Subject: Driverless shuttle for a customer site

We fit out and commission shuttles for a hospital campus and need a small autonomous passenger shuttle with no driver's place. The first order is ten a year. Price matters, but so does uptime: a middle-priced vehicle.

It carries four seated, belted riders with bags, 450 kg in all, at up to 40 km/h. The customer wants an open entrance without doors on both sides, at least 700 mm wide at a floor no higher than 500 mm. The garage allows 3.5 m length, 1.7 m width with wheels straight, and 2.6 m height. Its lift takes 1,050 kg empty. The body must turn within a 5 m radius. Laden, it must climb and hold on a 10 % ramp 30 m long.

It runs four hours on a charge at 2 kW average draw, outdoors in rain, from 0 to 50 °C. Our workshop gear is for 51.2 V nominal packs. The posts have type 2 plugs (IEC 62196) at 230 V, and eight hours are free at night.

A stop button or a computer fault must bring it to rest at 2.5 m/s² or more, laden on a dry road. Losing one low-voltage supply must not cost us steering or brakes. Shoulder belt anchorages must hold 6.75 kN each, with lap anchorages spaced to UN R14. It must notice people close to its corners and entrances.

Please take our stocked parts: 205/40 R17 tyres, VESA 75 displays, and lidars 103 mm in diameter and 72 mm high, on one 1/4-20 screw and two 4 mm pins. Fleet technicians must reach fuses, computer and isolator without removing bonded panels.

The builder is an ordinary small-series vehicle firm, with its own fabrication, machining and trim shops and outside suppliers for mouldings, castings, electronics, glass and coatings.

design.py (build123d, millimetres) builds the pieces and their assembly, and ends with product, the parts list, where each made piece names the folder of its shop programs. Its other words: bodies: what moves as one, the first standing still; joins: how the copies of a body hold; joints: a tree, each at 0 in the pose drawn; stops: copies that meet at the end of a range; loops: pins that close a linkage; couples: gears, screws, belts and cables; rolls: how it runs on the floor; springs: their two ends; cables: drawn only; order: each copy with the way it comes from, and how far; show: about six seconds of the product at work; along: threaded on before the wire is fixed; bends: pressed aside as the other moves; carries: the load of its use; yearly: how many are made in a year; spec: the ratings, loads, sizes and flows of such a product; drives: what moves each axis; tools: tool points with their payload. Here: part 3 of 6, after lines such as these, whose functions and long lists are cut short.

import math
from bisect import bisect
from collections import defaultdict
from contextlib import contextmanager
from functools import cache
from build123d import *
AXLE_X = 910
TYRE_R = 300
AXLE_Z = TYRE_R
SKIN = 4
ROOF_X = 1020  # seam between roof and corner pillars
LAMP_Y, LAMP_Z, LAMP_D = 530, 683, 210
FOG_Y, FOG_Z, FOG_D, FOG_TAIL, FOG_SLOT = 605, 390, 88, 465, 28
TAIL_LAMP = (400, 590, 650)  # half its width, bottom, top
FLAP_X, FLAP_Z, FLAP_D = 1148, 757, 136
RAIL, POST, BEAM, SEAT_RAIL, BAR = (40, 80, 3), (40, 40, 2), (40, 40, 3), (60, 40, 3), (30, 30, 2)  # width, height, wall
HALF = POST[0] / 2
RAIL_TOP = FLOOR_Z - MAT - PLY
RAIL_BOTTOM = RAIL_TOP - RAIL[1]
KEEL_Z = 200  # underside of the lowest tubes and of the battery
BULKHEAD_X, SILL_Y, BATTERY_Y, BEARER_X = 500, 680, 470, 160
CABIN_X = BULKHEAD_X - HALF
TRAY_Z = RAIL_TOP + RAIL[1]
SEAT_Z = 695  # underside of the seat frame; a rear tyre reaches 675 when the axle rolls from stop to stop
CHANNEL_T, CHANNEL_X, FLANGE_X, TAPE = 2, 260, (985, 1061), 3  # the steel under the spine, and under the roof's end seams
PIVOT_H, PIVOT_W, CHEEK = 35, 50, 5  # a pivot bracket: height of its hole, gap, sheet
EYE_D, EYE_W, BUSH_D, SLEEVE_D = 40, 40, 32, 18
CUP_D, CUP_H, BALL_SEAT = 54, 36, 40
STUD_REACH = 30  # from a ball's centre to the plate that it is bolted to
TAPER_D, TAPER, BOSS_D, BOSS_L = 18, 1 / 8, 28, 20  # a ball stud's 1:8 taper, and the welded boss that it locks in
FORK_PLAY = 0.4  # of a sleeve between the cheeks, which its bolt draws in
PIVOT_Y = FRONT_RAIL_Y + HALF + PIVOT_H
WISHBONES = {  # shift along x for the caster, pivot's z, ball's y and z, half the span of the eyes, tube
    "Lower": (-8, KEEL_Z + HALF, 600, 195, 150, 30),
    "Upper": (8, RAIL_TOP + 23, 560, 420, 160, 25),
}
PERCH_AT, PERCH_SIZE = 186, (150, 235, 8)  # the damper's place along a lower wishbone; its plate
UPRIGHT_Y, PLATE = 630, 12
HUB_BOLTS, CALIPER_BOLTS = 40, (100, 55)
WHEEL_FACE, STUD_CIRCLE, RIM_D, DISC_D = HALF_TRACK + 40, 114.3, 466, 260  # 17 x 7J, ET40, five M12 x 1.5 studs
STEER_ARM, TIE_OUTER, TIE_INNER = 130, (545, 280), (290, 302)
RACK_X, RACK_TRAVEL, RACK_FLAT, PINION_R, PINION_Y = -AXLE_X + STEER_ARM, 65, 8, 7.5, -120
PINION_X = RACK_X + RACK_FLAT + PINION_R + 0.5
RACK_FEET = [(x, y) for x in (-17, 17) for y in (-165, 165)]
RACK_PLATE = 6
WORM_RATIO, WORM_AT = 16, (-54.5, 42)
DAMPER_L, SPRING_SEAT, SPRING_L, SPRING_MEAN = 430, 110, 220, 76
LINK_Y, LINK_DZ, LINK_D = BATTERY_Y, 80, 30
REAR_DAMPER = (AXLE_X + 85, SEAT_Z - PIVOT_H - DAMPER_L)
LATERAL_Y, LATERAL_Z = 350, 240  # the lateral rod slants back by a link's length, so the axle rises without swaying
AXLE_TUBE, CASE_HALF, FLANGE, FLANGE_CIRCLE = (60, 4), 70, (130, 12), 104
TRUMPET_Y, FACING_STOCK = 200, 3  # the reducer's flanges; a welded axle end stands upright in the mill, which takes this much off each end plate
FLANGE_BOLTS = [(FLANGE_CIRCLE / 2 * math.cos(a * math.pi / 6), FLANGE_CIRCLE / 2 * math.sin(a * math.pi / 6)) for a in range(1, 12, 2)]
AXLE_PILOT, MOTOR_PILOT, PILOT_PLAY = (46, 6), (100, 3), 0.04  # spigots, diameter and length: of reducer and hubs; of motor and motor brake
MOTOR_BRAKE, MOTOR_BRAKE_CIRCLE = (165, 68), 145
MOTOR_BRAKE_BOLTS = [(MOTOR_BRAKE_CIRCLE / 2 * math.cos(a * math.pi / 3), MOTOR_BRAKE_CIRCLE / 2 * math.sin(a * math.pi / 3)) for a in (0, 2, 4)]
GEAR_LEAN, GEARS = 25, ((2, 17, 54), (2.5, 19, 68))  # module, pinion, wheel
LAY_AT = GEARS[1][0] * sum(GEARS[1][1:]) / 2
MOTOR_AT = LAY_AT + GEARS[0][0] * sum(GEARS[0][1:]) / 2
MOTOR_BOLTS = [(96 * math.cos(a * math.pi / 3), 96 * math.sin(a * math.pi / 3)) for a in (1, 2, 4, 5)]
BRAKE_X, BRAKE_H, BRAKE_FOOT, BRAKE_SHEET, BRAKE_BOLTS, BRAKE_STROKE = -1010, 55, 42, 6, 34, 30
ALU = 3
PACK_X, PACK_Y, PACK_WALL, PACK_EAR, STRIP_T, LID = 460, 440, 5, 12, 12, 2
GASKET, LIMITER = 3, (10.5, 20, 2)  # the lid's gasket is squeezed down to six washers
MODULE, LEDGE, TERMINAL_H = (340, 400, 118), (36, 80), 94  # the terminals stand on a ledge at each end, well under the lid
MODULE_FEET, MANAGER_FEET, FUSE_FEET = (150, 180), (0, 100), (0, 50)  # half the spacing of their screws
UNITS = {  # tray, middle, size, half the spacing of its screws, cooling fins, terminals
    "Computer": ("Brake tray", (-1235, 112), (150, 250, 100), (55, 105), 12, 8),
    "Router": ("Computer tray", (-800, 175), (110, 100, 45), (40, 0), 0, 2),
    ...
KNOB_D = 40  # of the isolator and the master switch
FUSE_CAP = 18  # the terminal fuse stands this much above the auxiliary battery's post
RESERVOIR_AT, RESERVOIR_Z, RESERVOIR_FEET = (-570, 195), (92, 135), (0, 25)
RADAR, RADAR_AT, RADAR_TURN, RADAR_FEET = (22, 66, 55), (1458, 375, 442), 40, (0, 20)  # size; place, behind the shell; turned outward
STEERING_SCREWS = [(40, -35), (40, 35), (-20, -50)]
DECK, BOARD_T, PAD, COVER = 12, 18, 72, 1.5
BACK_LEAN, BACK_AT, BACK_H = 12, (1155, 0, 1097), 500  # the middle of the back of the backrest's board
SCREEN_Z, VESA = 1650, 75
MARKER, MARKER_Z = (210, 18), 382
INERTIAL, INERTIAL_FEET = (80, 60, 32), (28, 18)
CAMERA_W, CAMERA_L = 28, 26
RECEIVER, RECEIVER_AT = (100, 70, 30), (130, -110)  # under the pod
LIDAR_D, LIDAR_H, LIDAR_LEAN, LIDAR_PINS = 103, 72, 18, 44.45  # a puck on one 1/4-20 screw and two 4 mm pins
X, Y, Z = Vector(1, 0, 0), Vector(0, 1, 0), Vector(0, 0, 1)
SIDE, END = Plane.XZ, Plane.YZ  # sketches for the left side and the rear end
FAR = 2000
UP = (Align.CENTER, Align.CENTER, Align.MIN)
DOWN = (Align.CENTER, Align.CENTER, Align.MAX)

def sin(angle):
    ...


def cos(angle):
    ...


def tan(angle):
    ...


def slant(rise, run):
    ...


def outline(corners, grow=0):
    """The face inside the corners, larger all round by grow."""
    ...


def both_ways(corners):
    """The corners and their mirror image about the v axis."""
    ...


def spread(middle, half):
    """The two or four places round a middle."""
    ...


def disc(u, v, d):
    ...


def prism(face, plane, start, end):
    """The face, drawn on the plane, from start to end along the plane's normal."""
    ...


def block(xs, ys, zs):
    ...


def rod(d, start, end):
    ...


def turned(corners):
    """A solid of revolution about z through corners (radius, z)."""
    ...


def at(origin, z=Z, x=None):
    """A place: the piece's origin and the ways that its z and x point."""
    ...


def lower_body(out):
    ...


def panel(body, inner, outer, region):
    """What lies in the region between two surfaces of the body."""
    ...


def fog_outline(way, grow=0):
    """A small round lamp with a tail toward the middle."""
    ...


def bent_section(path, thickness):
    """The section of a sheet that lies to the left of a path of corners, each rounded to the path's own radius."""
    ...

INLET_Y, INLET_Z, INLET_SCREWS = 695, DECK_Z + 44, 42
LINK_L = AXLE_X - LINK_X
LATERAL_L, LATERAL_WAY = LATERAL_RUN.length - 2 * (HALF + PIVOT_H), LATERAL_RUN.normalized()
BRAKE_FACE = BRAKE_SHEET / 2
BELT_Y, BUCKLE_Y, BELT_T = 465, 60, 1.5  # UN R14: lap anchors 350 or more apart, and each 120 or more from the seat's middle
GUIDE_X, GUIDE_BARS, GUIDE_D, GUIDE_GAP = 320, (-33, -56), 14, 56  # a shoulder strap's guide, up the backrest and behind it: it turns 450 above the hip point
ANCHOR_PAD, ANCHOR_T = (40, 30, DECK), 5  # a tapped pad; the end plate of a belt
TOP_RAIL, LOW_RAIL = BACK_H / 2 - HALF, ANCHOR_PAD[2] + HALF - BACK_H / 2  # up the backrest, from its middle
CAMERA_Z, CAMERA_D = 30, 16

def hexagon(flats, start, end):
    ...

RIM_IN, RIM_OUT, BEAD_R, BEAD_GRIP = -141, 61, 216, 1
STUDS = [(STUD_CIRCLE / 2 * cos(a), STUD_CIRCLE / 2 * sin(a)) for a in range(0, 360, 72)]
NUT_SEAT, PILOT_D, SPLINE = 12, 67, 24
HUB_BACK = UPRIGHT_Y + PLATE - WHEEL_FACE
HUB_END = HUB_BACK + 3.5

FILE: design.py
def make_tyre():
    """205/40 R17, with four grooves in its tread."""
    lip, middle, half = RIM_D / 2, (RIM_IN + RIM_OUT) / 2, 102.5
    wall = [(BEAD_R - BEAD_GRIP, RIM_OUT - middle - 24), (BEAD_R - BEAD_GRIP, RIM_OUT - middle - 12), (lip, RIM_OUT - middle - 8), (lip + 2, half - 3), (262, half + 1, 60), (TYRE_R, half - 6, 22)]
    grooves = [(r, z + dz) for z in (54, 18) for r, dz in ((TYRE_R, 4), (TYRE_R - 6, 3), (TYRE_R - 6, -3), (TYRE_R, -4))]
    inside = [(TYRE_R - 12, half - 15, 14), (260, half - 7, 50), (lip, half - 18)]
    flip = lambda corners: [(c[0], -c[1], *c[2:]) for c in corners[::-1]]
    with BuildPart() as tyre:
        add(turned([(r, z + middle, *round_) for r, z, *round_ in [*wall, *grooves, *flip(grooves), *flip(wall), *flip(inside), *inside]]))
    return tyre.part


def make_wheel_cap():
    """Its slit skirt snaps into the groove in the wheel's bore."""
    r = PILOT_D / 2
    with BuildPart() as cap:
        add(turned([(0, 37), (20, 37, 30), (r + 1, 35), (r + 1, 34), (r - 0.1, 34), (r - 0.1, 25.9), (r + 0.35, 25.9), (r - 0.5, 22), (r - 1.6, 22), (r - 1.6, 34), (0, 34)]))
        with Locations((0, 0, 22)), PolarLocations(r, 8):
            Box(8, 2, 11, align=UP, mode=Mode.SUBTRACT)
    return cap.part


def make_wheel_nut():
    with BuildPart() as nut:
        add(hexagon(19, 3, 20))
        add(turned([(0, 0), (11, 0), (11, 3), (9, 3), (9, 27, 6), (0, 27)]))
        Cylinder(6, 22, align=UP, mode=Mode.SUBTRACT)
    return nut.part


def make_hub_carrier():
    """The fixed half of a flanged double-row hub unit."""
    with BuildPart() as carrier:
        with BuildSketch(Plane.XY.offset(HUB_BACK)):
            RectangleRounded(2 * HUB_BOLTS + 24, 2 * HUB_BOLTS + 24, 12)
            with GridLocations(2 * HUB_BOLTS, 2 * HUB_BOLTS, 2, 2):
                Circle(6, mode=Mode.SUBTRACT)
        extrude(amount=PLATE)
        add(rod(84, (0, 0, HUB_BACK), (0, 0, -19)))
        pilot, back = (AXLE_PILOT[0] - PILOT_PLAY) / 2, HUB_BACK - AXLE_PILOT[1]
        add(turned([(0, back), (pilot - 1, back), (pilot, back + 1), (pilot, HUB_BACK), (0, HUB_BACK)]))
        add(rod(60, (0, 0, HUB_END - 0.5), (0, 0, 0)), mode=Mode.SUBTRACT)
        Hole(19)
        for z in (HUB_BACK + 9, -27):
            with Locations((0, 0, z)):
                Torus(30, 5.1, mode=Mode.SUBTRACT)
    return carrier.part


def make_hub():
    """The turning half, with its two rows of balls drawn as rings."""
    with BuildPart() as hub:
        add(turned([(0, HUB_END), (29.9, HUB_END), (29.9, -17), (70, -17), (70, -7), (PILOT_D / 2 - 0.05, -7), (PILOT_D / 2 - 0.05, 12), (24, 12), (24, 0), (0, 0)]))
        for z in (HUB_BACK + 9, -27):
            with Locations((0, 0, z)):
                Torus(30, 5)
        for x, y in STUDS:
            add(rod(12, (x, y, -7), (x, y, NUT_SEAT + 19)))
        add(hexagon(SPLINE, -FAR, 0), mode=Mode.SUBTRACT)
    return hub.part


DISC_Z = (-35, -23)


def make_brake_disc():
    with BuildPart() as rotor:
        add(turned([(PILOT_D / 2, 0), (77, 0), (77, DISC_Z[1]), (DISC_D / 2, DISC_Z[1]), (DISC_D / 2, DISC_Z[0]), (71, DISC_Z[0]), (71, -7), (PILOT_D / 2, -7)]))
        with Locations(STUDS):
            Hole(6.3)
        for radius, start in ((100, 0), (117, 12)):
            with PolarLocations(radius, 10, start):
                Hole(3)
    return rotor.part


def caliper(parking):
    """Straddles the disc on +x. The rear ones have a parking motor behind the piston."""
    ear_x, ear_y = CALIPER_BOLTS
    with BuildPart() as body:
        add(block((86, 156), (-36, 36), (HUB_BACK, -5)))
        fillet(body.edges().filter_by(Axis.Z), 12)
        add(prism(outline([(ear_x + a * 13, b * (ear_y + 13), 12) for a, b in ((1, 1), (-1, 1), (-1, -1), (1, -1))]), Plane.XY, HUB_BACK, HUB_BACK + PLATE))
        add(rod(48 if parking else 58, (112, 0, HUB_BACK), (112, 0, HUB_BACK - 42)))
        if parking:
            add(block((88, 150), (-26, 26), (HUB_BACK - 42, HUB_BACK - 76)))
        add(rod(DISC_D + 6, (0, 0, DISC_Z[0] - 0.3), (0, 0, DISC_Z[1] + 0.3)), mode=Mode.SUBTRACT)
        with Locations((ear_x, ear_y), (ear_x, -ear_y)):
            Hole(5)
    return body.part


def make_front_caliper():
    return caliper(False)


def make_rear_caliper():
    return caliper(True)


# ---------------------------------------------------------------- bushes, ball joints, dampers and steering
BALL_R, INNER_BALL_R = 13, 11
CLIP_BORE, CLIP_T = 37.5, 1.75  # DIN 471, 40


def make_bush():
    """One of the two flanged halves in an eye, about the eye's middle."""
    bore, r, face = SLEEVE_D / 2 + 0.03, BUSH_D / 2 + 0.35, (PIVOT_W - FORK_PLAY) / 2 - 0.1
    with BuildPart() as bush:
        add(turned([(bore, 0.5), (r - 1, 0.5), (r, 2.5), (r, EYE_W / 2), (EYE_D / 2 - 1, EYE_W / 2), (EYE_D / 2 - 1, face - 2), (EYE_D / 2 - 3, face), (bore, face)]))
    return bush.part


def make_bush_sleeve():
    with BuildPart() as sleeve:
        Cylinder(SLEEVE_D / 2, PIVOT_W - FORK_PLAY)
        chamfer(sleeve.edges().filter_by(GeomType.CIRCLE), 0.5)
        Hole(6.05)
    return sleeve.part


def ball_room(radius, flare=13):
    """The seat of a ball, open toward +z."""
    with BuildPart() as room:
        Sphere(radius + 0.08)
        add(turned([(0, 0), (0.65 * radius, 0), (0.65 * radius + flare, 25), (0, 25)]))
    return room.part


def make_ball_socket():
    with BuildPart() as socket:
        r, top = BALL_SEAT / 2 + 0.04, CUP_H / 2
        groove = [(r, top), (CLIP_BORE / 2, top), (CLIP_BORE / 2, top + CLIP_T + 0.1), (r, top + CLIP_T + 0.1)]
        add(turned([(0, -top - 3), (23, -top - 3), (23, -top), (r, -top), *groove, (r, top + 5), (0, top + 5)]))
        add(ball_room(BALL_R, 8), mode=Mode.SUBTRACT)
    return socket.part


def make_circlip():
    with BuildPart() as clip:
        with BuildSketch():
            with Locations((-1, 0)):
                Circle(CLIP_BORE / 2 + 3.4)
            with Locations((CLIP_BORE / 2 + 2.5, 0)):
                RectangleRounded(7, 16, 2)
                Rectangle(12, 3, mode=Mode.SUBTRACT)
            Circle(CLIP_BORE / 2, mode=Mode.SUBTRACT)
        extrude(amount=CLIP_T)
    return clip.part


STUD_SEAT, STUD_END = STUD_REACH + BOSS_L - 2, STUD_REACH + BOSS_L + 18


def make_ball_stud():
    """Its taper ends short of the boss's face, so that the nut draws it in until it is 0.03 tight."""
    wide = (TAPER_D + 0.03) / 2
    narrow = wide - TAPER * (STUD_SEAT - STUD_REACH) / 2
    with BuildPart() as stud:
        Sphere(BALL_R)
        add(turned([(0, 0), (7, 0), (7, BALL_R), (wide, STUD_REACH - 3), (wide, STUD_REACH), (narrow, STUD_SEAT), (7, STUD_SEAT), (7, STUD_END), (0, STUD_END)]))
    return stud.part


TIE_L = math.dist(TIE_OUTER, TIE_INNER)
RACK_END = TIE_INNER[0] - 26

def make_tie_rod():
    """From the inner ball along z to the outer one, whose stud points to +x."""
    with BuildPart() as tie:
        add(turned([(0, -7), (17, -7), (17, 16), (7, 26), (7, TIE_L - 85), (10, TIE_L - 85), (10, TIE_L - 10), (0, TIE_L - 10)]))
        add(hexagon(21, TIE_L - 94, TIE_L - 85))
        add(rod(38, (-17, 0, TIE_L), (12, 0, TIE_L)))
        with Locations(at((0, 0, 0), -Z)):
            add(ball_room(INNER_BALL_R), mode=Mode.SUBTRACT)
        with Locations(at((0, 0, TIE_L), X)):
            add(ball_room(BALL_R), mode=Mode.SUBTRACT)
    return tie.part


def make_inner_ball():
    """Screws into the rack; its collar is the stop against the housing."""
    reach = TIE_INNER[0] - RACK_END
    with BuildPart() as stud:
        Sphere(INNER_BALL_R)
        add(turned([(0, 0), (5.5, 0), (5.5, reach - 6), (16, reach - 6), (16, reach), (7, reach), (7, reach + 16), (0, reach + 16)]))
    return stud.part


RACK_FOOT = KEEL_Z + BEAM[1] + RACK_PLATE - TIE_INNER[1]
PINION_AT = (PINION_X - RACK_X, PINION_Y)
RACK_HALF = RACK_END - RACK_TRAVEL


def make_rack_housing():
    """About the middle of the rack, which runs along y."""
    with BuildPart() as housing:
        add(rod(44, (0, -RACK_HALF, 0), (0, RACK_HALF, 0)))
        add(rod(42, (*PINION_AT, -32), (*PINION_AT, 58)))
        for _, y in RACK_FEET[:2]:
            add(prism(outline(both_ways([(28, RACK_FOOT), (28, RACK_FOOT + 20), (14, 0)])), SIDE, y - 12, y + 12))
        for x, y in RACK_FEET:
            add(rod(8, (x, y, RACK_FOOT), (x, y, RACK_FOOT + 17)), mode=Mode.SUBTRACT)
        add(rod(24.1, (0, -FAR, 0), (0, FAR, 0)), mode=Mode.SUBTRACT)
        add(rod(2 * PINION_R + 0.1, (*PINION_AT, -26), (*PINION_AT, FAR)), mode=Mode.SUBTRACT)
        add(rod(28.2, (*PINION_AT, 39.9), (*PINION_AT, 50.1)), mode=Mode.SUBTRACT)
    return housing.part


def make_rack():
    with BuildPart() as rack:
        add(rod(24, (0, -RACK_END, 0), (0, RACK_END, 0)))
        add(block((RACK_FLAT, 20), (PINION_Y - RACK_TRAVEL - 12, PINION_Y + RACK_TRAVEL + 12), (-20, 20)), mode=Mode.SUBTRACT)
        for way in (1, -1):
            add(rod(14, (0, way * RACK_END, 0), (0, way * (RACK_END - 20), 0)), mode=Mode.SUBTRACT)
    return rack.part


JOINT_Z, SHAFT_SPLINE, CROSS_Z = (364, 492), 12, 24
SOCKET_L, SLIP = 25, 4  # the steering unit's spline slides this far each way in the joint's upper socket


def make_pinion():
    with BuildPart() as pinion:
        add(rod(2 * PINION_R, (0, 0, -25), (0, 0, JOINT_Z[0] - TIE_INNER[1])))
        add(rod(28, (0, 0, 40), (0, 0, 50)))
        add(hexagon(SHAFT_SPLINE, 60, JOINT_Z[0] - TIE_INNER[1] + 24))
    return pinion.part


def make_bellows():
    """Its small end, which is clipped to the tie rod and stretches with it, is left open"""
    folds = [(27 + 4 * (k % 2), 18 + 9 * k) for k in range(14)]
    with BuildPart() as bellows:
        add(turned([(21.5, 0), (25, 0), (25, 12), *folds, *[(r - 2, z) for r, z in folds[::-1]], (21.5, 14)]))
    return bellows.part


def make_bellows_clip():
    with BuildPart() as clip:
        add(turned([(25, 2), (26, 2), (26, 10), (25, 10)]))
        add(block((25.5, 31), (-4, 4), (2, 10)))
    return clip.part


def make_universal_joint():
    """A double joint, about its middle: two crosses and the link between them take up 3 of offset between rack and steering unit. A pinch bolt clamps its lower socket."""
    half = (JOINT_Z[1] - JOINT_Z[0]) / 2
    yoke = outline([(-20, -8), (-14, -8), (-14, 13), (14, 13), (14, -8), (20, -8), (20, 19, 5), (-20, 19, 5)])
    with BuildPart() as joint:
        add(rod(24, (0, 0, 16 - CROSS_Z), (0, 0, CROSS_Z - 16)))
        for turn in (Rot(0, 0, 0), Rot(180, 0, 0)):
            with Locations(turn):
                add(rod(28, (0, 0, CROSS_Z + 15), (0, 0, half)))
            with Locations(turn * Pos(0, 0, CROSS_Z), turn * Pos(0, 0, CROSS_Z) * Rot(180, 0, 90)):
                add(prism(yoke, SIDE, -9, 9))
                add(rod(10, (-21, 0, 0), (21, 0, 0)))
        add(rod(13, (-16, 12, 10 - half), (16, 12, 10 - half)))
        add(block((-1, 1), (0, 20), (-half, 20 - half)), mode=Mode.SUBTRACT)
        add(rod(8, (-20, 12, 10 - half), (20, 12, 10 - half)))
        for start, end in ((half - SOCKET_L, half), (-half, SOCKET_L - half)):
            add(hexagon(SHAFT_SPLINE, start, end), mode=Mode.SUBTRACT)
    return joint.part


def on_worm(d, start, end):
    return rod(d, (WORM_AT[0], start, WORM_AT[1]), (WORM_AT[0], end, WORM_AT[1]))


def make_steering_housing():
    """Worm gear case, motor can, control box and angle sensor, standing on the tray round the output shaft."""
    with BuildPart() as housing:
        add(turned([(0, 0), (64, 0), (64, 14), (56, 18), (56, 64, 8), (26, 66), (26, 84, 4), (0, 84)]))
        add(on_worm(36, -48, 70))
        add(on_worm(76, 62, 195))
        add(block((-10, 50), (70, 180), (4, 50)))
        add(block((-30, 0), (90, 160), (25, 45)))
        add(rod(94, (0, 0, WORM_AT[1] - 12), (0, 0, WORM_AT[1] + 12)), mode=Mode.SUBTRACT)
        add(rod(20.1, (0, 0, 0), (0, 0, 72)), mode=Mode.SUBTRACT)
        for d, start, end in ((12.1, -42, 190), (22, -26, 26), (70, 80, 176)):
            add(on_worm(d, start, end), mode=Mode.SUBTRACT)
        for x, y in STEERING_SCREWS:
            add(rod(6, (x, y, 0), (x, y, 13)), mode=Mode.SUBTRACT)
    return housing.part


def make_steering_stator():
    with BuildPart() as stator:
        add(on_worm(70, 88, 168))
        add(on_worm(43, 88, 168), mode=Mode.SUBTRACT)
    return stator.part


def make_steering_rotor():
    with BuildPart() as rotor:
        for size in ((12, -41, 189), (18, -22, 22), (42, 90, 166)):
            add(on_worm(*size))
    return rotor.part


def make_worm_wheel():
    mouth = JOINT_Z[1] - TRAY_Z - ALU
    with BuildPart() as wheel:
        add(rod(20, (0, 0, mouth + 2 * SLIP), (0, 0, 71)))
        add(rod(90, (0, 0, WORM_AT[1] - 11), (0, 0, WORM_AT[1] + 11)))
        add(hexagon(SHAFT_SPLINE, mouth - SOCKET_L + SLIP, mouth + 2 * SLIP))
    return wheel.part


PISTON, DAMPER_TUBE = (156, 176), 246  # low, so that the spring's collar clears a rear tyre that leans in as the axle rolls


def damper_body(bump, droop):
    """From the lower eye up z; the eye's bolt lies along x. The piston meets the ends of the bore."""
    with BuildPart() as body:
        add(turned([(0, 17), (10, 17), (10, 26), (23, 34), (23, SPRING_SEAT - 12), (45, SPRING_SEAT - 5), (45, SPRING_SEAT), (31.5, SPRING_SEAT), (31.5, SPRING_SEAT + 10), (23, SPRING_SEAT + 10), (23, DAMPER_TUBE), (0, DAMPER_TUBE)]))
        add(rod(42, (-EYE_W / 2, 0, 0), (EYE_W / 2, 0, 0)))
        add(rod(BUSH_D, (-50, 0, 0), (50, 0, 0)), mode=Mode.SUBTRACT)
        add(rod(38.1, (0, 0, PISTON[0] - bump), (0, 0, PISTON[1] + droop)), mode=Mode.SUBTRACT)
        add(rod(16.1, (0, 0, PISTON[1]), (0, 0, FAR)), mode=Mode.SUBTRACT)
    return body.part


def make_front_damper():
    return damper_body(*front_stroke())


def make_rear_damper():
    return damper_body(*rear_stroke())


def make_damper_rod():
    top = SPRING_SEAT + SPRING_L
    with BuildPart() as piston:
        add(turned([(0, PISTON[0]), (19, PISTON[0]), (19, PISTON[1]), (8, PISTON[1]), (8, top - 10), (30, top - 10), (30, top + 10), (10, top + 14), (10, DAMPER_L - 17), (0, DAMPER_L - 17)]))
        add(rod(42, (-EYE_W / 2, 0, DAMPER_L), (EYE_W / 2, 0, DAMPER_L)))
        add(rod(BUSH_D, (-50, 0, DAMPER_L), (50, 0, DAMPER_L)), mode=Mode.SUBTRACT)
    return piston.part


def make_bump_stop(stroke):
    """A microcellular spring on the rod, which the damper's tube meets just beyond the laden height. Free, the front one is 60 long and the rear one 50;
    it is drawn as squeezed at the end of the stroke, where it bears 3 kN"""
    top = SPRING_SEAT + SPRING_L - 10
    length = top - DAMPER_TUBE - stroke[0]
    folds = [(22 - 3 * (k % 2), top - length * k / 5) for k in range(6)]
    with BuildPart() as stop:
        add(turned([(8, top), *folds, (8, top - length)]))
    return stop.part


def make_spring_collar():
    with BuildPart() as collar:
        Cylinder(44, 10, align=UP)
        Hole(30)
        with PolarLocations(44, 6):
            Box(8, 6, 30, mode=Mode.SUBTRACT)
    return collar.part


# ---------------------------------------------------------------- brake unit; z is the line of the pushrod, from the bracket's middle, and y is up
PUSHROD_TIP = BRAKE_FACE + 6
FRONT_PORT, REAR_PORT, PORT_FACE, VALVE_L, SENSOR_L = BRAKE_FACE + 70, BRAKE_FACE + 125, 26, 45, 38
TAPPED_PORTS = [(1, REAR_PORT), (-1, FRONT_PORT), (-1, REAR_PORT)]  # M10 x 1, by side: the valve's and the two sensors'


def brake_flange(way):
    with BuildPart() as flange:
        with BuildSketch(Plane.XY.offset(way * BRAKE_FACE)):
            SlotCenterToCenter(2 * BRAKE_BOLTS, 26)
            with GridLocations(2 * BRAKE_BOLTS, 0, 2, 1):
                Circle(3.3, mode=Mode.SUBTRACT)
        extrude(amount=way * 9)
    return flange.part


def make_brake_actuator():
    """Ball screw in its tube, with the servo motor folded back over it."""
    back = -BRAKE_FACE - 175
    with BuildPart() as case:
        add(brake_flange(-1))
        add(rod(44, (0, 0, -BRAKE_FACE), (0, 0, back)))
        add(prism(outline(both_ways([(30, -26, 20), (30, 86, 20)])), Plane.XY, back - 26, back))
        add(prism(outline(both_ways([(28, 28, 8), (28, 84, 8)])), Plane.XY, back, back + 115))
        add(rod(12.1, (0, 0, 0), (0, 0, -100)), mode=Mode.SUBTRACT)
        add(rod(32.1, (0, 0, -130 + BRAKE_STROKE + 30), (0, 0, -130)), mode=Mode.SUBTRACT)
    return case.part


def make_pushrod():
    with BuildPart() as pushrod:
        add(turned([(0, -130), (16, -130), (16, -100), (6, -100), (6, PUSHROD_TIP), (4, PUSHROD_TIP), (4, PUSHROD_TIP + 12), (0, PUSHROD_TIP + 12)]))
    return pushrod.part


def make_master_cylinder():
    with BuildPart() as cylinder:
        add(brake_flange(1))
        add(rod(36, (0, 0, BRAKE_FACE), (0, 0, BRAKE_FACE + 150)))
        for z in (FRONT_PORT, REAR_PORT):
            add(rod(18, (0, 0, z), (0, 38, z)))
            add(rod(16, (-PORT_FACE, 0, z), (PORT_FACE, 0, z)))
        add(rod(19.1, (0, 0, 0), (0, 0, PUSHROD_TIP + 100 + BRAKE_STROKE + 4)), mode=Mode.SUBTRACT)
        for way, z in TAPPED_PORTS:
            add(rod(10, (way * 14, 0, z), (way * PORT_FACE, 0, z)), mode=Mode.SUBTRACT)
            add(rod(3, (0, 0, z), (way * PORT_FACE, 0, z)), mode=Mode.SUBTRACT)
    return cylinder.part


def make_master_piston():
    with BuildPart() as piston:
        add(turned([(4, 0), (9.5, 0), (9.5, 30), (6, 32), (6, 68), (9.5, 70), (9.5, 100), (0, 100), (0, 15), (4, 15)]))
    return piston.part


def make_proportioning_valve():
    """In the rear circuit's port: above 15 bar the rear pressure rises by a quarter of the front's, so the front wheels lock first, laden or empty."""
    with BuildPart() as valve:
        add(hexagon(22, 0, 12))
        add(turned([(0, -10), (5, -10), (5, 12), (10.5, 12), (10.5, VALVE_L - 10), (7, VALVE_L - 10), (7, VALVE_L), (0, VALVE_L)]))
    return valve.part


def make_pressure_sensor():
    """One in each circuit: the electric cylinder's driver works to their pressure, not to a stroke."""
    with BuildPart() as sensor:
        add(hexagon(19, 0, 8))
        add(turned([(0, -10), (5, -10), (5, 8), (9, 8), (9, SENSOR_L - 12), (6, SENSOR_L - 12), (6, SENSOR_L), (0, SENSOR_L)]))
    return sensor.part


def make_brake_reservoir():
    """On its stand behind the front hatch, with its neck leaning toward the opening."""
    low, high = RESERVOIR_Z
    with BuildPart() as tank:
        add(block((-28, 28), (-40, 40), (low, high)))
        fillet(tank.edges(), 7)
        add(rod(36, (10, 0, high - 14), (30, 0, high + 8)))
        add(block((-4, 4), (-15, 15), (0, low)))
        add(block((-10, 10), (-35, 35), (0, 15)))
        with Locations(spread((0, 0), RESERVOIR_FEET)):
            Cylinder(3, 13, align=UP, mode=Mode.SUBTRACT)
    return tank.part


# ---------------------------------------------------------------- reducer and motor; z is the axle, x points to the motor
CASE_WALL = 6
BEARINGS = {"Differential bearing": (0, 40, 68, 15), "Layshaft bearing": (LAY_AT, 20, 47, 14), "Input bearing": (MOTOR_AT, 25, 52, 15)}  # 6008, 6204, 6205
BEARING_Z = 49
PITCH_R = [[module * teeth / 2 - 0.25 for teeth in pair] for module, *pair in GEARS]
STAGE_Z = ((14, 36), (-40, -14))
MOTOR_END = CASE_HALF + 240
BRAKE_SPLINE = 20


def case_outline(grow):
    with BuildSketch() as shape:
        for x, r in ((0, 92), (LAY_AT, 64), (MOTOR_AT, 44)):
            with Locations((x, 0)):
                Circle(r + grow)
        Polygon(*[(x + (r + grow) * sin(15), way * (r + grow) * cos(15)) for x, r, way in ((0, 92, -1), (MOTOR_AT, 44, -1), (MOTOR_AT, 44, 1), (0, 92, 1))], align=None)
    return shape.sketch


def spigot(size, face, way):
    r, tip = (size[0] - PILOT_PLAY) / 2, face + way * size[1]
    return turned([(0, face), (r, face), (r, tip - way * 0.8), (r - 0.8, tip), (0, tip)])


def case_half(way):
    """way: 1 for the half on the motor's side."""
    with BuildPart() as case:
        extrude(case_outline(CASE_WALL), way * (CASE_HALF - 8), dir=Z)
        extrude(case_outline(CASE_WALL + 8), way * 8, dir=Z)
        add(turned([(r, way * z) for r, z in ((0, 40), (55, 40), (40, TRUMPET_Y - 24), (FLANGE[0] / 2, TRUMPET_Y - 24), (FLANGE[0] / 2, TRUMPET_Y), (0, TRUMPET_Y))]))
        for x, _, outer, _ in BEARINGS.values():
            add(rod(outer + 14, (x, 0, way * 40), (x, 0, way * (CASE_HALF - 1))))
        add(rod(216 if way > 0 else MOTOR_BRAKE[0], (MOTOR_AT, 0, way * (CASE_HALF - 18)), (MOTOR_AT, 0, way * CASE_HALF)))
        add(spigot(AXLE_PILOT, way * TRUMPET_Y, way))
        if way < 0:
            add(hexagon(17, -CASE_HALF + 8, -CASE_HALF).moved(Location((70, 52))))  # oil plug
        extrude(case_outline(0), way * (BEARING_Z - 1), dir=Z, mode=Mode.SUBTRACT)
        for x, _, outer, width in BEARINGS.values():
            add(rod(outer, (x, 0, 0), (x, 0, way * (BEARING_Z + width))), mode=Mode.SUBTRACT)
        on_input = [(MOTOR_AT + x, y) for x, y in (MOTOR_BOLTS if way > 0 else MOTOR_BRAKE_BOLTS)]
        for d, depth, spots in ((30, 20, [(0, 0), (MOTOR_AT, 0)]), (MOTOR_PILOT[0], MOTOR_PILOT[1] + 0.5, [(MOTOR_AT, 0)]), (8, 16, on_input)):
            for x, y in spots:
                add(rod(d, (x, y, way * (CASE_HALF - depth)), (x, y, way * FAR)), mode=Mode.SUBTRACT)
        add(turned([(r, way * z) for r, z in ((0, CASE_HALF), (44, CASE_HALF), (32, TRUMPET_Y - 24), (0, TRUMPET_Y - 24))]), mode=Mode.SUBTRACT)
        for x, y in case_screws():
            add(rod(10, (x, y, way * (TRUMPET_Y - 20)), (x, y, way * FAR)), mode=Mode.SUBTRACT)
    return case.part


def case_screws():
    """The axle flanges stand square while the case leans."""
    return [(x * cos(GEAR_LEAN) - y * sin(GEAR_LEAN), x * sin(GEAR_LEAN) + y * cos(GEAR_LEAN)) for x, y in FLANGE_BOLTS]


def make_gear_case():
    return case_half(1)


def make_gear_cover():
    return case_half(-1)


def make_ball_bearing(name):
    _, bore, outer, width = BEARINGS[name]
    with BuildPart() as bearing:
        Cylinder(outer / 2, width, align=UP)
        Hole(bore / 2 + 0.03)
        for z in (0, width):
            with Locations((0, 0, z)):
                Torus((outer + bore) / 4, (outer - bore) / 10, mode=Mode.SUBTRACT)
    return bearing.part


def make_input_pinion():
    with BuildPart() as pinion:
        add(turned([(0, -CASE_HALF - 4), (12.5, -CASE_HALF - 4), (12.5, -BEARING_Z), (15, -BEARING_Z), (15, STAGE_Z[0][0]), (PITCH_R[0][0], STAGE_Z[0][0]), (PITCH_R[0][0], STAGE_Z[0][1]),
                    (15, STAGE_Z[0][1]), (15, BEARING_Z), (12.5, BEARING_Z), (12.5, 66), (0, 66)]))
        add(hexagon(16, 40, FAR), mode=Mode.SUBTRACT)
        add(hexagon(BRAKE_SPLINE, -CASE_HALF - 24, -CASE_HALF - 4))
    return pinion.part


def make_layshaft():
    with BuildPart() as shaft:
        for d, (start, end) in ((20, (-62, 62)), (28, (-BEARING_Z, BEARING_Z)), (2 * PITCH_R[0][1], STAGE_Z[0]), (2 * PITCH_R[1][0], STAGE_Z[1])):
            add(rod(d, (0, 0, start), (0, 0, end)))
    return shaft.part


def make_differential():
    """Final wheel, cage, cross pin and the two planet gears."""
    with BuildPart() as cage:
        add(turned([(14, -63), (20, -63), (20, -BEARING_Z), (36, -BEARING_Z + 1), (44, STAGE_Z[1][0]), (PITCH_R[1][1], STAGE_Z[1][0]), (PITCH_R[1][1], STAGE_Z[1][1]), (48, STAGE_Z[1][1]), (48, 30),
                    (34, BEARING_Z), (20, BEARING_Z), (20, 63), (14, 63), (14, 36), (40, 36), (40, -36), (14, -36)]))
        add(block((-FAR, FAR), (-24, 24), (-12, 28)), mode=Mode.SUBTRACT)
        add(rod(14, (0, -46, 0), (0, 46, 0)))
        for way in (1, -1):
            with Locations(at((0, way * 22, 0), Y * way)):
                Cone(14, 21, 11, align=UP)
    return cage.part


def make_side_gear():
    with BuildPart() as gear:
        add(turned([(0, 14), (21, 14), (33, 22), (33, 35.8), (0, 35.8)]))
        add(hexagon(SPLINE - 2, 0, FAR), mode=Mode.SUBTRACT)
    return gear.part


HUB_THREAD, HUB_NUT_H = (WHEEL_FACE - 4, WHEEL_FACE + 22), 18


def make_half_shaft():
    """Its nut clamps it in the hub; the inner spline is free to slide 3 each way in the side gear."""
    shoulder = WHEEL_FACE + HUB_END
    with BuildPart() as shaft:
        add(hexagon(SPLINE - 2, 11, 41))
        add(turned([(0, 41), (13.9, 41), (13.9, shoulder - 20), (18, shoulder - 8), (18, shoulder), (10, shoulder), (10, HUB_THREAD[1] - 1), (9, HUB_THREAD[1]), (0, HUB_THREAD[1])]))
        add(hexagon(SPLINE, shoulder, HUB_THREAD[0]))
    return shaft.part


def make_hub_nut():
    with BuildPart() as nut:
        add(hexagon(30, 3, HUB_NUT_H))
        Cylinder(20, 3, align=UP)
        Hole(10)
    return nut.part


def make_motor_housing():
    with BuildPart() as housing:
        add(turned([(0, CASE_HALF), (108, CASE_HALF), (108, CASE_HALF + 12), (78, CASE_HALF + 12), *[(r, CASE_HALF + 35 + 14 * k + dz) for k in range(12) for r, dz in ((78, 0), (83, 1), (83, 5), (78, 6))],
                    (78, MOTOR_END - 16, 8), (40, MOTOR_END - 16), (40, MOTOR_END + 8, 5), (0, MOTOR_END + 8)]))
        add(spigot(MOTOR_PILOT, CASE_HALF, -1))
        add(block((-45, 45), (-100, -70), (MOTOR_END - 90, MOTOR_END - 30)))  # the three phase terminals stand on this box
        for x in (-28, 0, 28):
            add(rod(10, (x, -100, MOTOR_END - 60), (x, -114, MOTOR_END - 60)))
        for d, start, end in ((146, CASE_HALF + 20, MOTOR_END - 36), (52, CASE_HALF + 5, MOTOR_END - 21), (28, 0, MOTOR_END), (50, MOTOR_END - 14, MOTOR_END + 3)):
            add(rod(d, (0, 0, start), (0, 0, end)), mode=Mode.SUBTRACT)
        with Locations(MOTOR_BOLTS):
            Cylinder(4.5, 2 * (CASE_HALF + 12), mode=Mode.SUBTRACT)
    return housing.part


def make_motor_stator():
    low, high = CASE_HALF + 42, MOTOR_END - 58
    with BuildPart() as stator:
        add(turned([(45.5, low), (49, low), (49, low - 18, 7), (68, low - 18, 7), (68, low), (73, low), (73, high), (68, high), (68, high + 18, 7), (49, high + 18, 7), (49, high), (45.5, high)]))
    return stator.part


def make_motor_rotor():
    """With its splined nose and the encoder's disc."""
    with BuildPart() as rotor:
        add(hexagon(16, 42, 68))
        for d, start, end in ((25, 67, MOTOR_END - 4), (30, CASE_HALF + 20, MOTOR_END - 36), (90, CASE_HALF + 42, MOTOR_END - 58), (44, MOTOR_END - 8, MOTOR_END - 4)):
            add(rod(d, (0, 0, start), (0, 0, end)))
    return rotor.part


def make_motor_brake():
    """On the far end of the input shaft, z pointing away from the reducer. Springs clamp the friction disc; the coil, or the lever for towing, frees it."""
    d, length = MOTOR_BRAKE
    with BuildPart() as brake:
        add(turned([(0, 0), (d / 2, 0), (d / 2, length, 3), (0, length)]))
        add(spigot(MOTOR_PILOT, 0, -1))
        add(rod(10, (0, 0, 35), (0, d / 2 + 30, 35)))
        add(rod(126, (0, 0, 7.7), (0, 0, 20.3)), mode=Mode.SUBTRACT)
        add(rod(42, (0, 0, -10), (0, 0, 28)), mode=Mode.SUBTRACT)
        with Locations([(x, y, length) for x, y in MOTOR_BRAKE_BOLTS]):
            Hole(4.5)
    return brake.part


def make_friction_disc():
    with BuildPart() as rotor:
        add(rod(124, (0, 0, 8), (0, 0, 20)))
        add(rod(40, (0, 0, 5), (0, 0, 24)))
        add(hexagon(BRAKE_SPLINE, 0, FAR), mode=Mode.SUBTRACT)
    return rotor.part


# ---------------------------------------------------------------- electrical units
def make_electrical_unit(name):
    """A sealed box with fins or a stepped lid, and its terminals on top."""
    _, _, (length, width, height), half, fins, terminals = UNITS[name]
    with BuildPart() as unit:
        with BuildSketch():
            RectangleRounded(length, width, 6)
        extrude(amount=height - 16)
        if fins:
            with Locations((0, 15, height - 16)), GridLocations(0, (width - 50) / fins, 1, fins):
                Box(length - 6, 4, 16, align=UP)
        else:
            with Locations((0, 10, height - 16)):
                Box(length - 12, width - 32, 16, align=UP)
        with Locations((0, 11 - width / 2, height - 16)), GridLocations((length - 10) / terminals, 0, terminals, 1):
            Cylinder(6, 12, align=UP)
        with Locations(spread((0, 0), half)):
            Cylinder(3, 13, align=UP, mode=Mode.SUBTRACT)
    return unit.part


def make_switch(name):
    """Its knob faces the hatch under the bench."""
    _, (x, _), (length, _, _), *_ = UNITS[name]
    with BuildPart() as switch:
        add(make_electrical_unit(name))
        with Locations(at((-math.copysign(length / 2, x), 0, 24), X * -x)):
            Cylinder(KNOB_D / 2, 12, align=UP)
            Box(10, KNOB_D - 2, 30, align=UP)
    return switch.part


def make_terminal_fuse():
    """Clamped on the auxiliary battery's plus post, so that no length of lead is unfused. Its origin is the top of the post."""
    with BuildPart() as fuse:
        add(block((-12, 12), (-12, 12), (-11, FUSE_CAP)))
        fillet(fuse.edges().filter_by(Axis.Z), 3)
        Cylinder(6, 11, align=DOWN, mode=Mode.SUBTRACT)
        add(block((0, 12), (-0.75, 0.75), (-11, 0)), mode=Mode.SUBTRACT)
        add(rod(4, (9, -14, -6), (9, 12, -6)))
    return fuse.part


def make_battery_module():
    length, width, height = MODULE
    with BuildPart() as module:
        Box(length, width, LEDGE[1], align=UP)
        Box(length - 2 * LEDGE[0], width, height - 8, align=UP)
        with Locations((0, 0, height - 8)), GridLocations(0, width / 4, 1, 4):
            Box(length - 2 * LEDGE[0] - 6, width / 4 - 6, 4, align=UP)
        with GridLocations(length - LEDGE[0], width - 60, 2, 2):
            Cylinder(9, TERMINAL_H, align=UP)
        with Locations(spread((0, 0), MODULE_FEET)):
            Cylinder(4, 20, align=UP, mode=Mode.SUBTRACT)
    return module.part


def make_battery_manager():
    with BuildPart() as unit:
        Box(130, 240, 90, align=UP)
        fillet(unit.edges().filter_by(Axis.Z), 6)
        with Locations(spread((0, 0), MANAGER_FEET)):
            Cylinder(3, 13, align=UP, mode=Mode.SUBTRACT)
    return unit.part


def make_pack_fuse():
    with BuildPart() as fuse:
        Box(50, 130, 50, align=UP)
        add(rod(30, (0, -30, 67), (0, 30, 67)))
        add(block((-10, 10), (-58, 58), (50, 78)))
        with Locations(spread((0, 0), FUSE_FEET)):
            Cylinder(3, 13, align=UP, mode=Mode.SUBTRACT)
    return fuse.part


def make_charge_inlet():
    """An IEC 62196 type 2 socket; its flange lies on z = 0."""
    with BuildPart() as inlet:
        with BuildSketch():
            RectangleRounded(2 * INLET_SCREWS + 16, 72, 12)
            with GridLocations(2 * INLET_SCREWS, 0, 2, 1):
                Circle(3.3, mode=Mode.SUBTRACT)
        extrude(amount=5)
        add(turned([(0, -48), (27.5, -48), (27.5, 0), (34, 0), (34, 22), (31, 22), (31, 6), (25, 6), (25, 20), (0, 20)]))
        with Locations((0, 0, 20)):
            Hole(3.5, 14)
            with PolarLocations(15, 6):
                Hole(3.5, 14)
    return inlet.part


# ---------------------------------------------------------------- lamps, sensors and fittings
LAMP_BACK = 1415


def make_lamp_lens(way):
    with BuildPart() as lens:
        add(panel(lower_body, SKIN, 2 * SKIN, prism(disc(way * LAMP_Y, LAMP_Z, LAMP_D), END, ROOF_X, FAR)))
    return lens.part


def make_lamp_bowl(way):
    """A reflector with its projector, open toward the lens."""
    r = LAMP_D / 2 - 9
    with BuildPart() as bowl:
        with Locations(at((LAMP_BACK, way * LAMP_Y, LAMP_Z), X)):
            add(turned([(0, 0), (r - 30, 0), (r, 25), (r, 200), (r - 10, 200), (r - 10, 45), (r - 40, 22), (40, 22), (40, 62), (32, 64), (24, 78, 20), (0, 80)]))
        add(lower_body(SKIN), mode=Mode.INTERSECT)
    return bowl.part


def make_small_lamp(way):
    with BuildPart() as lamp:
        add(panel(lower_body, SKIN, 2 * SKIN, prism(fog_outline(way), END, ROOF_X, FAR)))
        add(rod(FOG_D - 18, (1395, way * FOG_Y, FOG_Z), (FAR, way * FOG_Y, FOG_Z)) & lower_body(1.5 * SKIN))
    return lamp.part


def make_small_lamp_lens(way):
    with BuildPart() as lens:
        add(panel(lower_body, 2 * SKIN, 3 * SKIN, prism(disc(way * FOG_Y, FOG_Z, FOG_D - 20), END, ROOF_X, FAR)))
    return lens.part


def make_tail_lamp():
    half, low, high = TAIL_LAMP
    with BuildPart() as lamp:
        add(panel(lower_body, SKIN, 3 * SKIN, prism(outline(both_ways([(half, low, 25), (half, high, 25)])), END, ROOF_X, FAR)))
    return lamp.part


def light_bar(length, width, thickness):
    with BuildPart() as bar:
        with BuildSketch():
            SlotOverall(length, width)
        extrude(amount=thickness)
        fillet(bar.edges().group_by(Axis.Z)[-1], 0.6 * thickness)
    return bar.part


def make_marker_lamp():
    return light_bar(*MARKER, 5)


def make_ceiling_lamp():
    return light_bar(1750, 36, 14)


def make_lidar():
    r = LIDAR_D / 2
    with BuildPart() as lidar:
        add(turned([(0, 0), (r, 0), (r, 19), (r - 3, 19), (r - 3, 57), (r, 57), (r, LIDAR_H, 5), (0, LIDAR_H)]))
        Cylinder(6.35 / 2, 9, align=UP, mode=Mode.SUBTRACT)
        with GridLocations(0, 2 * LIDAR_PINS, 1, 2):
            Cylinder(2.05, 5.5, align=UP, mode=Mode.SUBTRACT)
    return lidar.part


def make_lidar_window():
    with BuildPart() as window:
        add(turned([(LIDAR_D / 2 - 3, 19), (LIDAR_D / 2 - 1, 19), (LIDAR_D / 2 - 1, 57), (LIDAR_D / 2 - 3, 57)]))
    return window.part


def make_lidar_screw():
    with BuildPart() as screw:
        add(turned([(0, 6), (4.7, 6), (4.7, 0), (6.35 / 2, 0), (6.35 / 2, -12), (0, -12)]))
        add(hexagon(4.76, 2.5, 6), mode=Mode.SUBTRACT)
    return screw.part


def make_camera():
    with BuildPart() as camera:
        Box(CAMERA_W, CAMERA_W, CAMERA_L, align=DOWN)
        Cylinder(CAMERA_D / 2, 11, align=UP)
        fillet(camera.edges().group_by(Axis.Z)[-1], 3)
    return camera.part


def make_antenna():
    with BuildPart() as antenna:
        add(turned([(0, 0), (60, 0), (60, 16), (40, 44, 25), (0, 48)]))
    return antenna.part


def make_inertial_unit():
    with BuildPart() as unit:
        Box(*INERTIAL, align=UP)
        fillet(unit.edges().filter_by(Axis.Z), 5)
        with Locations(spread((0, 0), INERTIAL_FEET)):
            Cylinder(3, 13, align=UP, mode=Mode.SUBTRACT)
    return unit.part


def make_sensor_hub():
    with BuildPart() as hub:
        Box(100, 150, 36, align=UP)
        fillet(hub.edges().filter_by(Axis.Z), 5)
    return hub.part


def make_gnss_receiver():
    with BuildPart() as receiver:
        Box(*RECEIVER, align=UP)
        fillet(receiver.edges().filter_by(Axis.Z), 5)
    return receiver.part


def make_radar():
    """Looks along x through the plastic shell, at what stands too close for the lidars"""
    with BuildPart() as radar:
        Box(*RADAR, align=UP)
        fillet(radar.edges().filter_by(Axis.Z), 4)
        with Locations(spread((0, 0), RADAR_FEET)):
            Cylinder(3, 13, align=UP, mode=Mode.SUBTRACT)
    return radar.part


def display(width, height, depth, fixings=()):
    """Its back lies on z = 0."""
    with BuildPart() as screen:
        with BuildSketch():
            RectangleRounded(width, height, 8)
        extrude(amount=depth)
        with Locations((0, 0, depth)):
            Box(width - 24, height - 24, 2, mode=Mode.SUBTRACT)
        for spot in fixings:
            with Locations(spot):
                Cylinder(2, 9, align=UP, mode=Mode.SUBTRACT)
    return screen.part


VESA_HOLES = spread((0, 0), (VESA / 2, VESA / 2))


def make_screen():
    return display(325, 195, 30, VESA_HOLES)


def make_touch_panel():
    return display(190, 170, 16)


def make_stop_box():
    with BuildPart() as box:
        with BuildSketch():
            RectangleRounded(64, 64, 8)
        extrude(amount=28)
    return box.part


def make_stop_button():
    with BuildPart() as button:
        add(turned([(0, 28), (11, 28), (11, 38), (20, 38), (20, 48, 7), (0, 50)]))
    return button.part


def make_hatch_latch():
    """A captive screw with a hanging key."""
    with BuildPart() as latch:
        add(turned([(0, 8), (9, 8, 3), (9, 0), (3, 0), (3, -9), (0, -9)]))
        add(prism(outline([(-5, 5, 3), (-6, -42, 5), (6, -42, 5), (5, 5, 3)]), Plane.XY, 7, 12))
    return latch.part


BELT_FRONT = BOARD_T + PAD + COVER + 0.5


def belt_anchor():
    """An end plate under a pad of the lower rail."""
    with BuildPart() as anchor:
        add(block((-BACK_H / 2, -BACK_H / 2 - ANCHOR_T), (-24, 24), (-2 * HALF + 4, -2)))
        add(rod(12.5, (0, 0, -HALF), (-FAR, 0, -HALF)), mode=Mode.SUBTRACT)
    return anchor.part


RETRACTOR_TOP, RETRACTOR_BACK = LOW_RAIL + 95, -2 * HALF - ANCHOR_PAD[2]
SPOOL_X, SPOOL_Z, SPOOL_D, ROLL_D = RETRACTOR_TOP - 30, -26, 14, 34


def on_the_spool(d, half):
    return rod(d, (SPOOL_X, -half, SPOOL_Z), (SPOOL_X, half, SPOOL_Z))


def make_retractor():
    """Stands on a lower stub, bolted to a pad on its back."""
    with BuildPart() as reel:
        add(block((LOW_RAIL + HALF + 2, RETRACTOR_TOP), (-32, 32), (-5, RETRACTOR_BACK - ANCHOR_T)))
        fillet(reel.edges().filter_by(Axis.Y).group_by(Axis.Z)[-1], 12)
        add(block((SPOOL_X - ROLL_D / 2 - 2, FAR), (-24, 24), (SPOOL_Z - ROLL_D / 2 - 2, 0)), mode=Mode.SUBTRACT)
        add(on_the_spool(SPOOL_D, 28))
        add(block((LOW_RAIL - 16, LOW_RAIL + HALF + 2), (-18, 18), (RETRACTOR_BACK, RETRACTOR_BACK - ANCHOR_T)))
        add(rod(12.5, (LOW_RAIL, 0, 0), (LOW_RAIL, 0, -FAR)), mode=Mode.SUBTRACT)
    return reel.part


def make_seat_belt():
    """Three points: from the retractor through the guide to the shoulder, through the tongue, and as the lap strap to the outer anchor."""
    top, r = BACK_H / 2 + 1, GUIDE_D / 2 + 0.5
    back, depth, rise = GUIDE_BARS[0] - r, BELT_FRONT - GUIDE_BARS[0], GUIDE_X - top
    aim = slant(depth, rise) - math.degrees(math.asin(r / math.hypot(depth, rise)))
    with BuildPart() as belt:
        extrude(SIDE * bent_section([(-top, -4), (-top, BELT_FRONT, 4), (top, BELT_FRONT, 4), (top + (depth + r) / tan(aim), back, r), (SPOOL_X, back)], BELT_T), 23, both=True)
        add(on_the_spool(ROLL_D, 23) - on_the_spool(SPOOL_D, 23))
        add(belt_anchor())
        add(block((-140, -175), (-27, 27), (BELT_FRONT, BELT_FRONT + 7)))
    return belt.part


def make_buckle():
    """Its webbing passes under the backrest."""
    foot = -BACK_H / 2 - 1
    with BuildPart() as buckle:
        extrude(SIDE * bent_section([(foot, -4), (foot, BELT_FRONT, 4), (foot + 30, BELT_FRONT)], BELT_T), 22, both=True)
        add(belt_anchor())
        add(block((foot + 20, foot + 90), (-24, 24), (BELT_FRONT, BELT_FRONT + 22)))
    return buckle.part


FLAP_NECK, FLAP_OPEN = 50, 78


@cache
def flap_plane():
    """On the hinge's pin, which is z; x points to the flap's middle and y outward. Drawn for the rear right."""
    point, normal = max(lower_body(0).find_intersection_points(Axis((FLAP_X, 0, FLAP_Z), Y)), key=lambda hit: hit[0].Y)
    toward = -(X - normal * normal.X).normalized()
    return Plane(point - toward * (FLAP_D / 2 + 36) - normal * 16, x_dir=toward, z_dir=toward.cross(normal))


def make_hinge_foot():
    with BuildPart() as foot:
        with Locations(flap_plane()):
            add(block((-9, 9), (-8, 30), (-20, 20)))
            add(block((-20, 20), (-20, 9), (-10.1, 10.1)), mode=Mode.SUBTRACT)
            Cylinder(2.5, 40)
        add(lower_body(0), mode=Mode.INTERSECT)
    return foot.part


def make_hinge_neck():
    """A goose neck, which swings the flap out through its opening."""
    r, back = FLAP_NECK, -FLAP_OPEN - 2
    with BuildPart() as neck:
        with BuildSketch(flap_plane().offset(-10)):
            Circle(r + 2)
            Circle(r - 2, mode=Mode.SUBTRACT)
            Polygon((0, 0), (FAR * cos(back), FAR * sin(back)), (FAR, -FAR), (FAR * cos(25), FAR * sin(25)), align=None, mode=Mode.INTERSECT)
            with Locations(Rot(0, 0, back) * Pos(r / 2 + 1, 0)):
                Rectangle(r + 2, 4)
            with Locations((r + 16, 16)):
                Rectangle(36, 14)
            Circle(6)
            Circle(2.53, mode=Mode.SUBTRACT)
        extrude(amount=20)
        add(lower_body(0), mode=Mode.INTERSECT)
    return neck.part


# ---------------------------------------------------------------- layout, in the order of assembly
places, bodies, joins, order = defaultdict(list), defaultdict(list), [], []
joints, loops, couples, stops, springs, rolling = [], [], [], [], [], []
benches = [order]  # the steps of the vehicle, and of the groups being built beside it
ENDS, SIDES = {-1: "front", 1: "rear"}, {-1: "left", 1: "right"}
FACING = {1: Location(), -1: Rot(0, 0, 180)}  # takes what is drawn for the rear, or for the left, to the other
OUT = 1600  # a move that clears the vehicle

FASTENERS = {
    "Bolt M6x12, nylon patch": ("ISO4017", 6, 12),
    "Bolt M6x16, nylon patch": ("ISO4017", 6, 16),
    "Bolt M6x35": ("ISO4017", 6, 35),
    "Bolt M8x20, nylon patch": ("ISO4017", 8, 20),
    "Bolt M8x25, nylon patch": ("ISO4017", 8, 25),
    "Bolt M8x70, nylon patch": ("ISO4017", 8, 70),
    "Bolt M8x80, nylon patch": ("ISO4017", 8, 80),
    "Bolt M10x20, nylon patch": ("ISO4017", 10, 20),
    "Flange bolt 10.9, nylon patch": ("ISO4017", 10, 30),
    "Anchor bolt 10.9, nylon patch": ("ISO4017", 12, 16),
    "Runner bolt 10.9, nylon patch": ("ISO4017", 12, 50),
    "Bolt M6x20, nylon patch": ("ISO4017", 6, 20),
    "Bolt M10x25, nylon patch": ("ISO4017", 10, 25),
    "Bolt M12x25, nylon patch": ("ISO4017", 12, 25),
    "Pivot bolt": ("ISO4017", 12, 80),
    "Bench screw, nylon patch": ("ISO4762", 8, 30),
    "Set screw, nylon patch": ("ISO4026", 6, 8),
    "Screen screw, nylon patch": ("ISO7380", 4, 12),
    "Button screw, nylon patch": ("ISO7380", 6, 12),
    "Panel screw, nylon patch": ("ISO7380", 6, 16),
    "Sill screw": ("ISO7380", 6, 30),
    "Floor screw": ("ISO10642", 6, 30),
    "Board screw, nylon patch": ("ISO7045", 3, 6),
    "Armrest screw": ("TAPPING", 4.2, 50),
    "Short tapping screw": ("TAPPING", 4.8, 19),
}
WASHERS = {"Washer M10": LIMITER, "Wide washer": (6.4, 18, 1.6), "Wide washer M8": (8.4, 24, 2), "Sealing washer M6": (6.7, 11, 1), "Sealing washer M8": (8.7, 14, 1)}


def xyz(vector):
    return [round(c, 5) + 0.0 for c in Vector(vector)]


def up(where):
    return Plane(where).z_dir


def place(name, where=Location(), body="chassis", **held):
    """A new copy. held: for each kind of join, the copies that it is joined to."""
    places[name].append(where)
    copy = f"{name}-{len(places[name])}"
    bodies[body].append(copy)
    joins.extend([copy, other, how] for how, others in held.items() for other in others)
    return copy


def step(copies, *moves):
    """The moves lead from the copies' place outward."""
    way = {"path": [xyz(move) for move in moves]} if moves[1:] else {"from": xyz(moves[0].normalized()), "travel": round(moves[0].length)} if moves else {}
    benches[-1].append({"put": list(copies), **way})
    return copies


def put(name, where, *moves, body="chassis", **held):
    return step([place(name, where, body, **held)], *moves)[0]


def screw(name, seats, body="chassis", *further):
    """Screws, or nuts, that all go in the same way; each seat's z points away from the work."""
    return step([place(name, seat, body) for seat in seats], up(seats[0]) * (FASTENERS[name][2] + 10 if name in FASTENERS else 35), *further)


def screw_with_washer(name, washer, seats, *further):
    screw(washer, seats, "chassis", *further)
    screw(name, [seat * Pos(0, 0, WASHERS[washer][2]) for seat in seats], "chassis", *further)


def push_in(name, how, into, seats):
    """Rivet nuts, clinch nuts and bushes."""
    step([place(name, seat, **{how: [into]}) for seat in seats], up(seats[0]) * 50)


@contextmanager
def group(name, *moves):
    benches.append([])
    yield
    steps = benches.pop()
    benches[-1].append({"group": name, "steps": steps})
    step(["@" + name], *moves)


def joint(name, kind, on, moves, point, axis, **more):
    joints.append({"name": name, "type": kind, "on": on, "moves": moves, "at": xyz(point), "axis": xyz(axis), **more})


def close(first, second, point, axis=None):
    loops.append({"between": [first, second], "at": xyz(point), **({"type": "ball"} if axis is None else {"axis": xyz(axis)})})


def follow(follower, driver, ratio, *between):
    couples.append({"follows": follower, "drive": driver, "ratio": ratio, "between": list(between), "unit": True})


def crosswise(x, z, way=1):
    return at((x, 0, z), Z, Y * way)


def standing(x, y, low, high):
    """The tube's wall toward -y faces outward."""
    return at((x, y, (low + high) / 2), X * math.copysign(1, y), Z)


def radar_seat(end, side, lift=0):
    return FACING[end] * Pos(RADAR_AT[0], end * side * RADAR_AT[1], RADAR_AT[2] + lift)


def roof_seam(end, side):
    return Pos(end * sum(FLANGE_X) / 2, 0, 0) * FACING[-side]


# ---------------------------------------------------------------- suspension geometry
def wishbone_plane(which, side):
    """On the pivot, with y toward the ball."""
    shift, pivot_z, ball_y, ball_z, *_ = WISHBONES[which]
    return Plane((shift - AXLE_X, side * PIVOT_Y, pivot_z), x_dir=X * side, z_dir=(0, side * (pivot_z - ball_z), ball_y - PIVOT_Y))


def wishbone_pivots(which, side):
    """Each with z pointing away from the other."""
    origin = wishbone_plane(which, side).origin
    return [at(origin + X * way * WISHBONES[which][4], X * way, Y * side) for way in (-1, 1)]


def ball_centre(which, side):
    shift, _, y, z, *_ = WISHBONES[which]
    return Vector(shift - AXLE_X, side * y, z)


def front_damper_eyes(side, lift=0):
    """lift: of the lower wishbone, in degrees."""
    rise = WISHBONES["Lower"][5] / 2 + PERCH_SIZE[2] + PIVOT_H
    eye = lambda angle: (wishbone_plane("Lower", side).location * Rot(angle, 0, 0) * Pos(-side * WISHBONES["Lower"][0], PERCH_AT, rise)).position
    height = SEAT_Z - PIVOT_H - eye(0).Z
    return eye(lift), eye(0) + Vector(0, -side * math.sqrt(DAMPER_L**2 - height**2), height)


def rear_damper_eyes(side):
    low = Vector(REAR_DAMPER[0], side * LINK_Y, REAR_DAMPER[1])
    return low, low + Z * DAMPER_L


WISHBONE_SWING, LINK_SWING = 8.5, 8  # degrees, for 42 of travel up and down in front and 49 behind


def front_stroke():
    return [abs(math.dist(*front_damper_eyes(1, lift)) - DAMPER_L) for lift in (WISHBONE_SWING, -WISHBONE_SWING)]


def rear_stroke():
    low, high = rear_damper_eyes(1)
    return [abs((high - low - Vector(cos(lift) - 1, 0, sin(lift)) * LINK_L).length - DAMPER_L) for lift in (LINK_SWING, -LINK_SWING)]


def link_pivot(x, side, level):
    return at((x, side * LINK_Y, AXLE_Z + level * LINK_DZ), Y * -side, X)


def lateral_pivot(side):
    post = Vector(BULKHEAD_X if side > 0 else AXLE_X, side * LATERAL_Y, LATERAL_Z)
    return at(post + LATERAL_WAY * side * (HALF + PIVOT_H), Z.cross(LATERAL_WAY) * side, LATERAL_WAY * side)


def damper_top(point, bolt=-X):
    return at(point, bolt, -Z)


# ---------------------------------------------------------------- welded frame
def weld(name, where, move, *onto, body="chassis"):
    return put(name, where, move, body=body, weld=onto)


def weld_floor_frame():
    """Returns the cross members, the sill rails and the battery rails."""
    z = RAIL_TOP - RAIL[1] / 2
    left = put("Sill rail", Pos(0, -SILL_Y, z))
    cross = {end: weld("Cross member", crosswise(end * BULKHEAD_X, z), Z * 200, left) for end in ENDS}
    right = weld("Sill rail", FACING[-1] * Pos(0, -SILL_Y, z), Z * 200, *cross.values())
    rails = [weld("Battery rail", Pos(0, side * BATTERY_Y, z), Z * 200, *cross.values()) for side in SIDES]
    for side, rail in zip(SIDES, rails):
        weld("Battery strip", Pos(0, side * BATTERY_Y, RAIL_BOTTOM - STRIP_T), Z * -200, rail)
    for end in ENDS:
        weld("Floor bearer", crosswise(end * BEARER_X, RAIL_TOP - BAR[1] / 2), Z * 200, *rails)
        weld("Floor bearer", crosswise(end * (CABIN_X - BAR[0] / 2), RAIL_TOP - BAR[1] / 2), Z * 200, *rails, cross[end])  # under the end of the floor
        weld("Floor bearer", crosswise(end * (PACK_X - 10), RAIL_BOTTOM - STRIP_T + BAR[1] / 2), Z * -200, *rails)  # presses on the end of the battery's lid
    return cross, {-1: left, 1: right}, dict(zip(SIDES, rails))
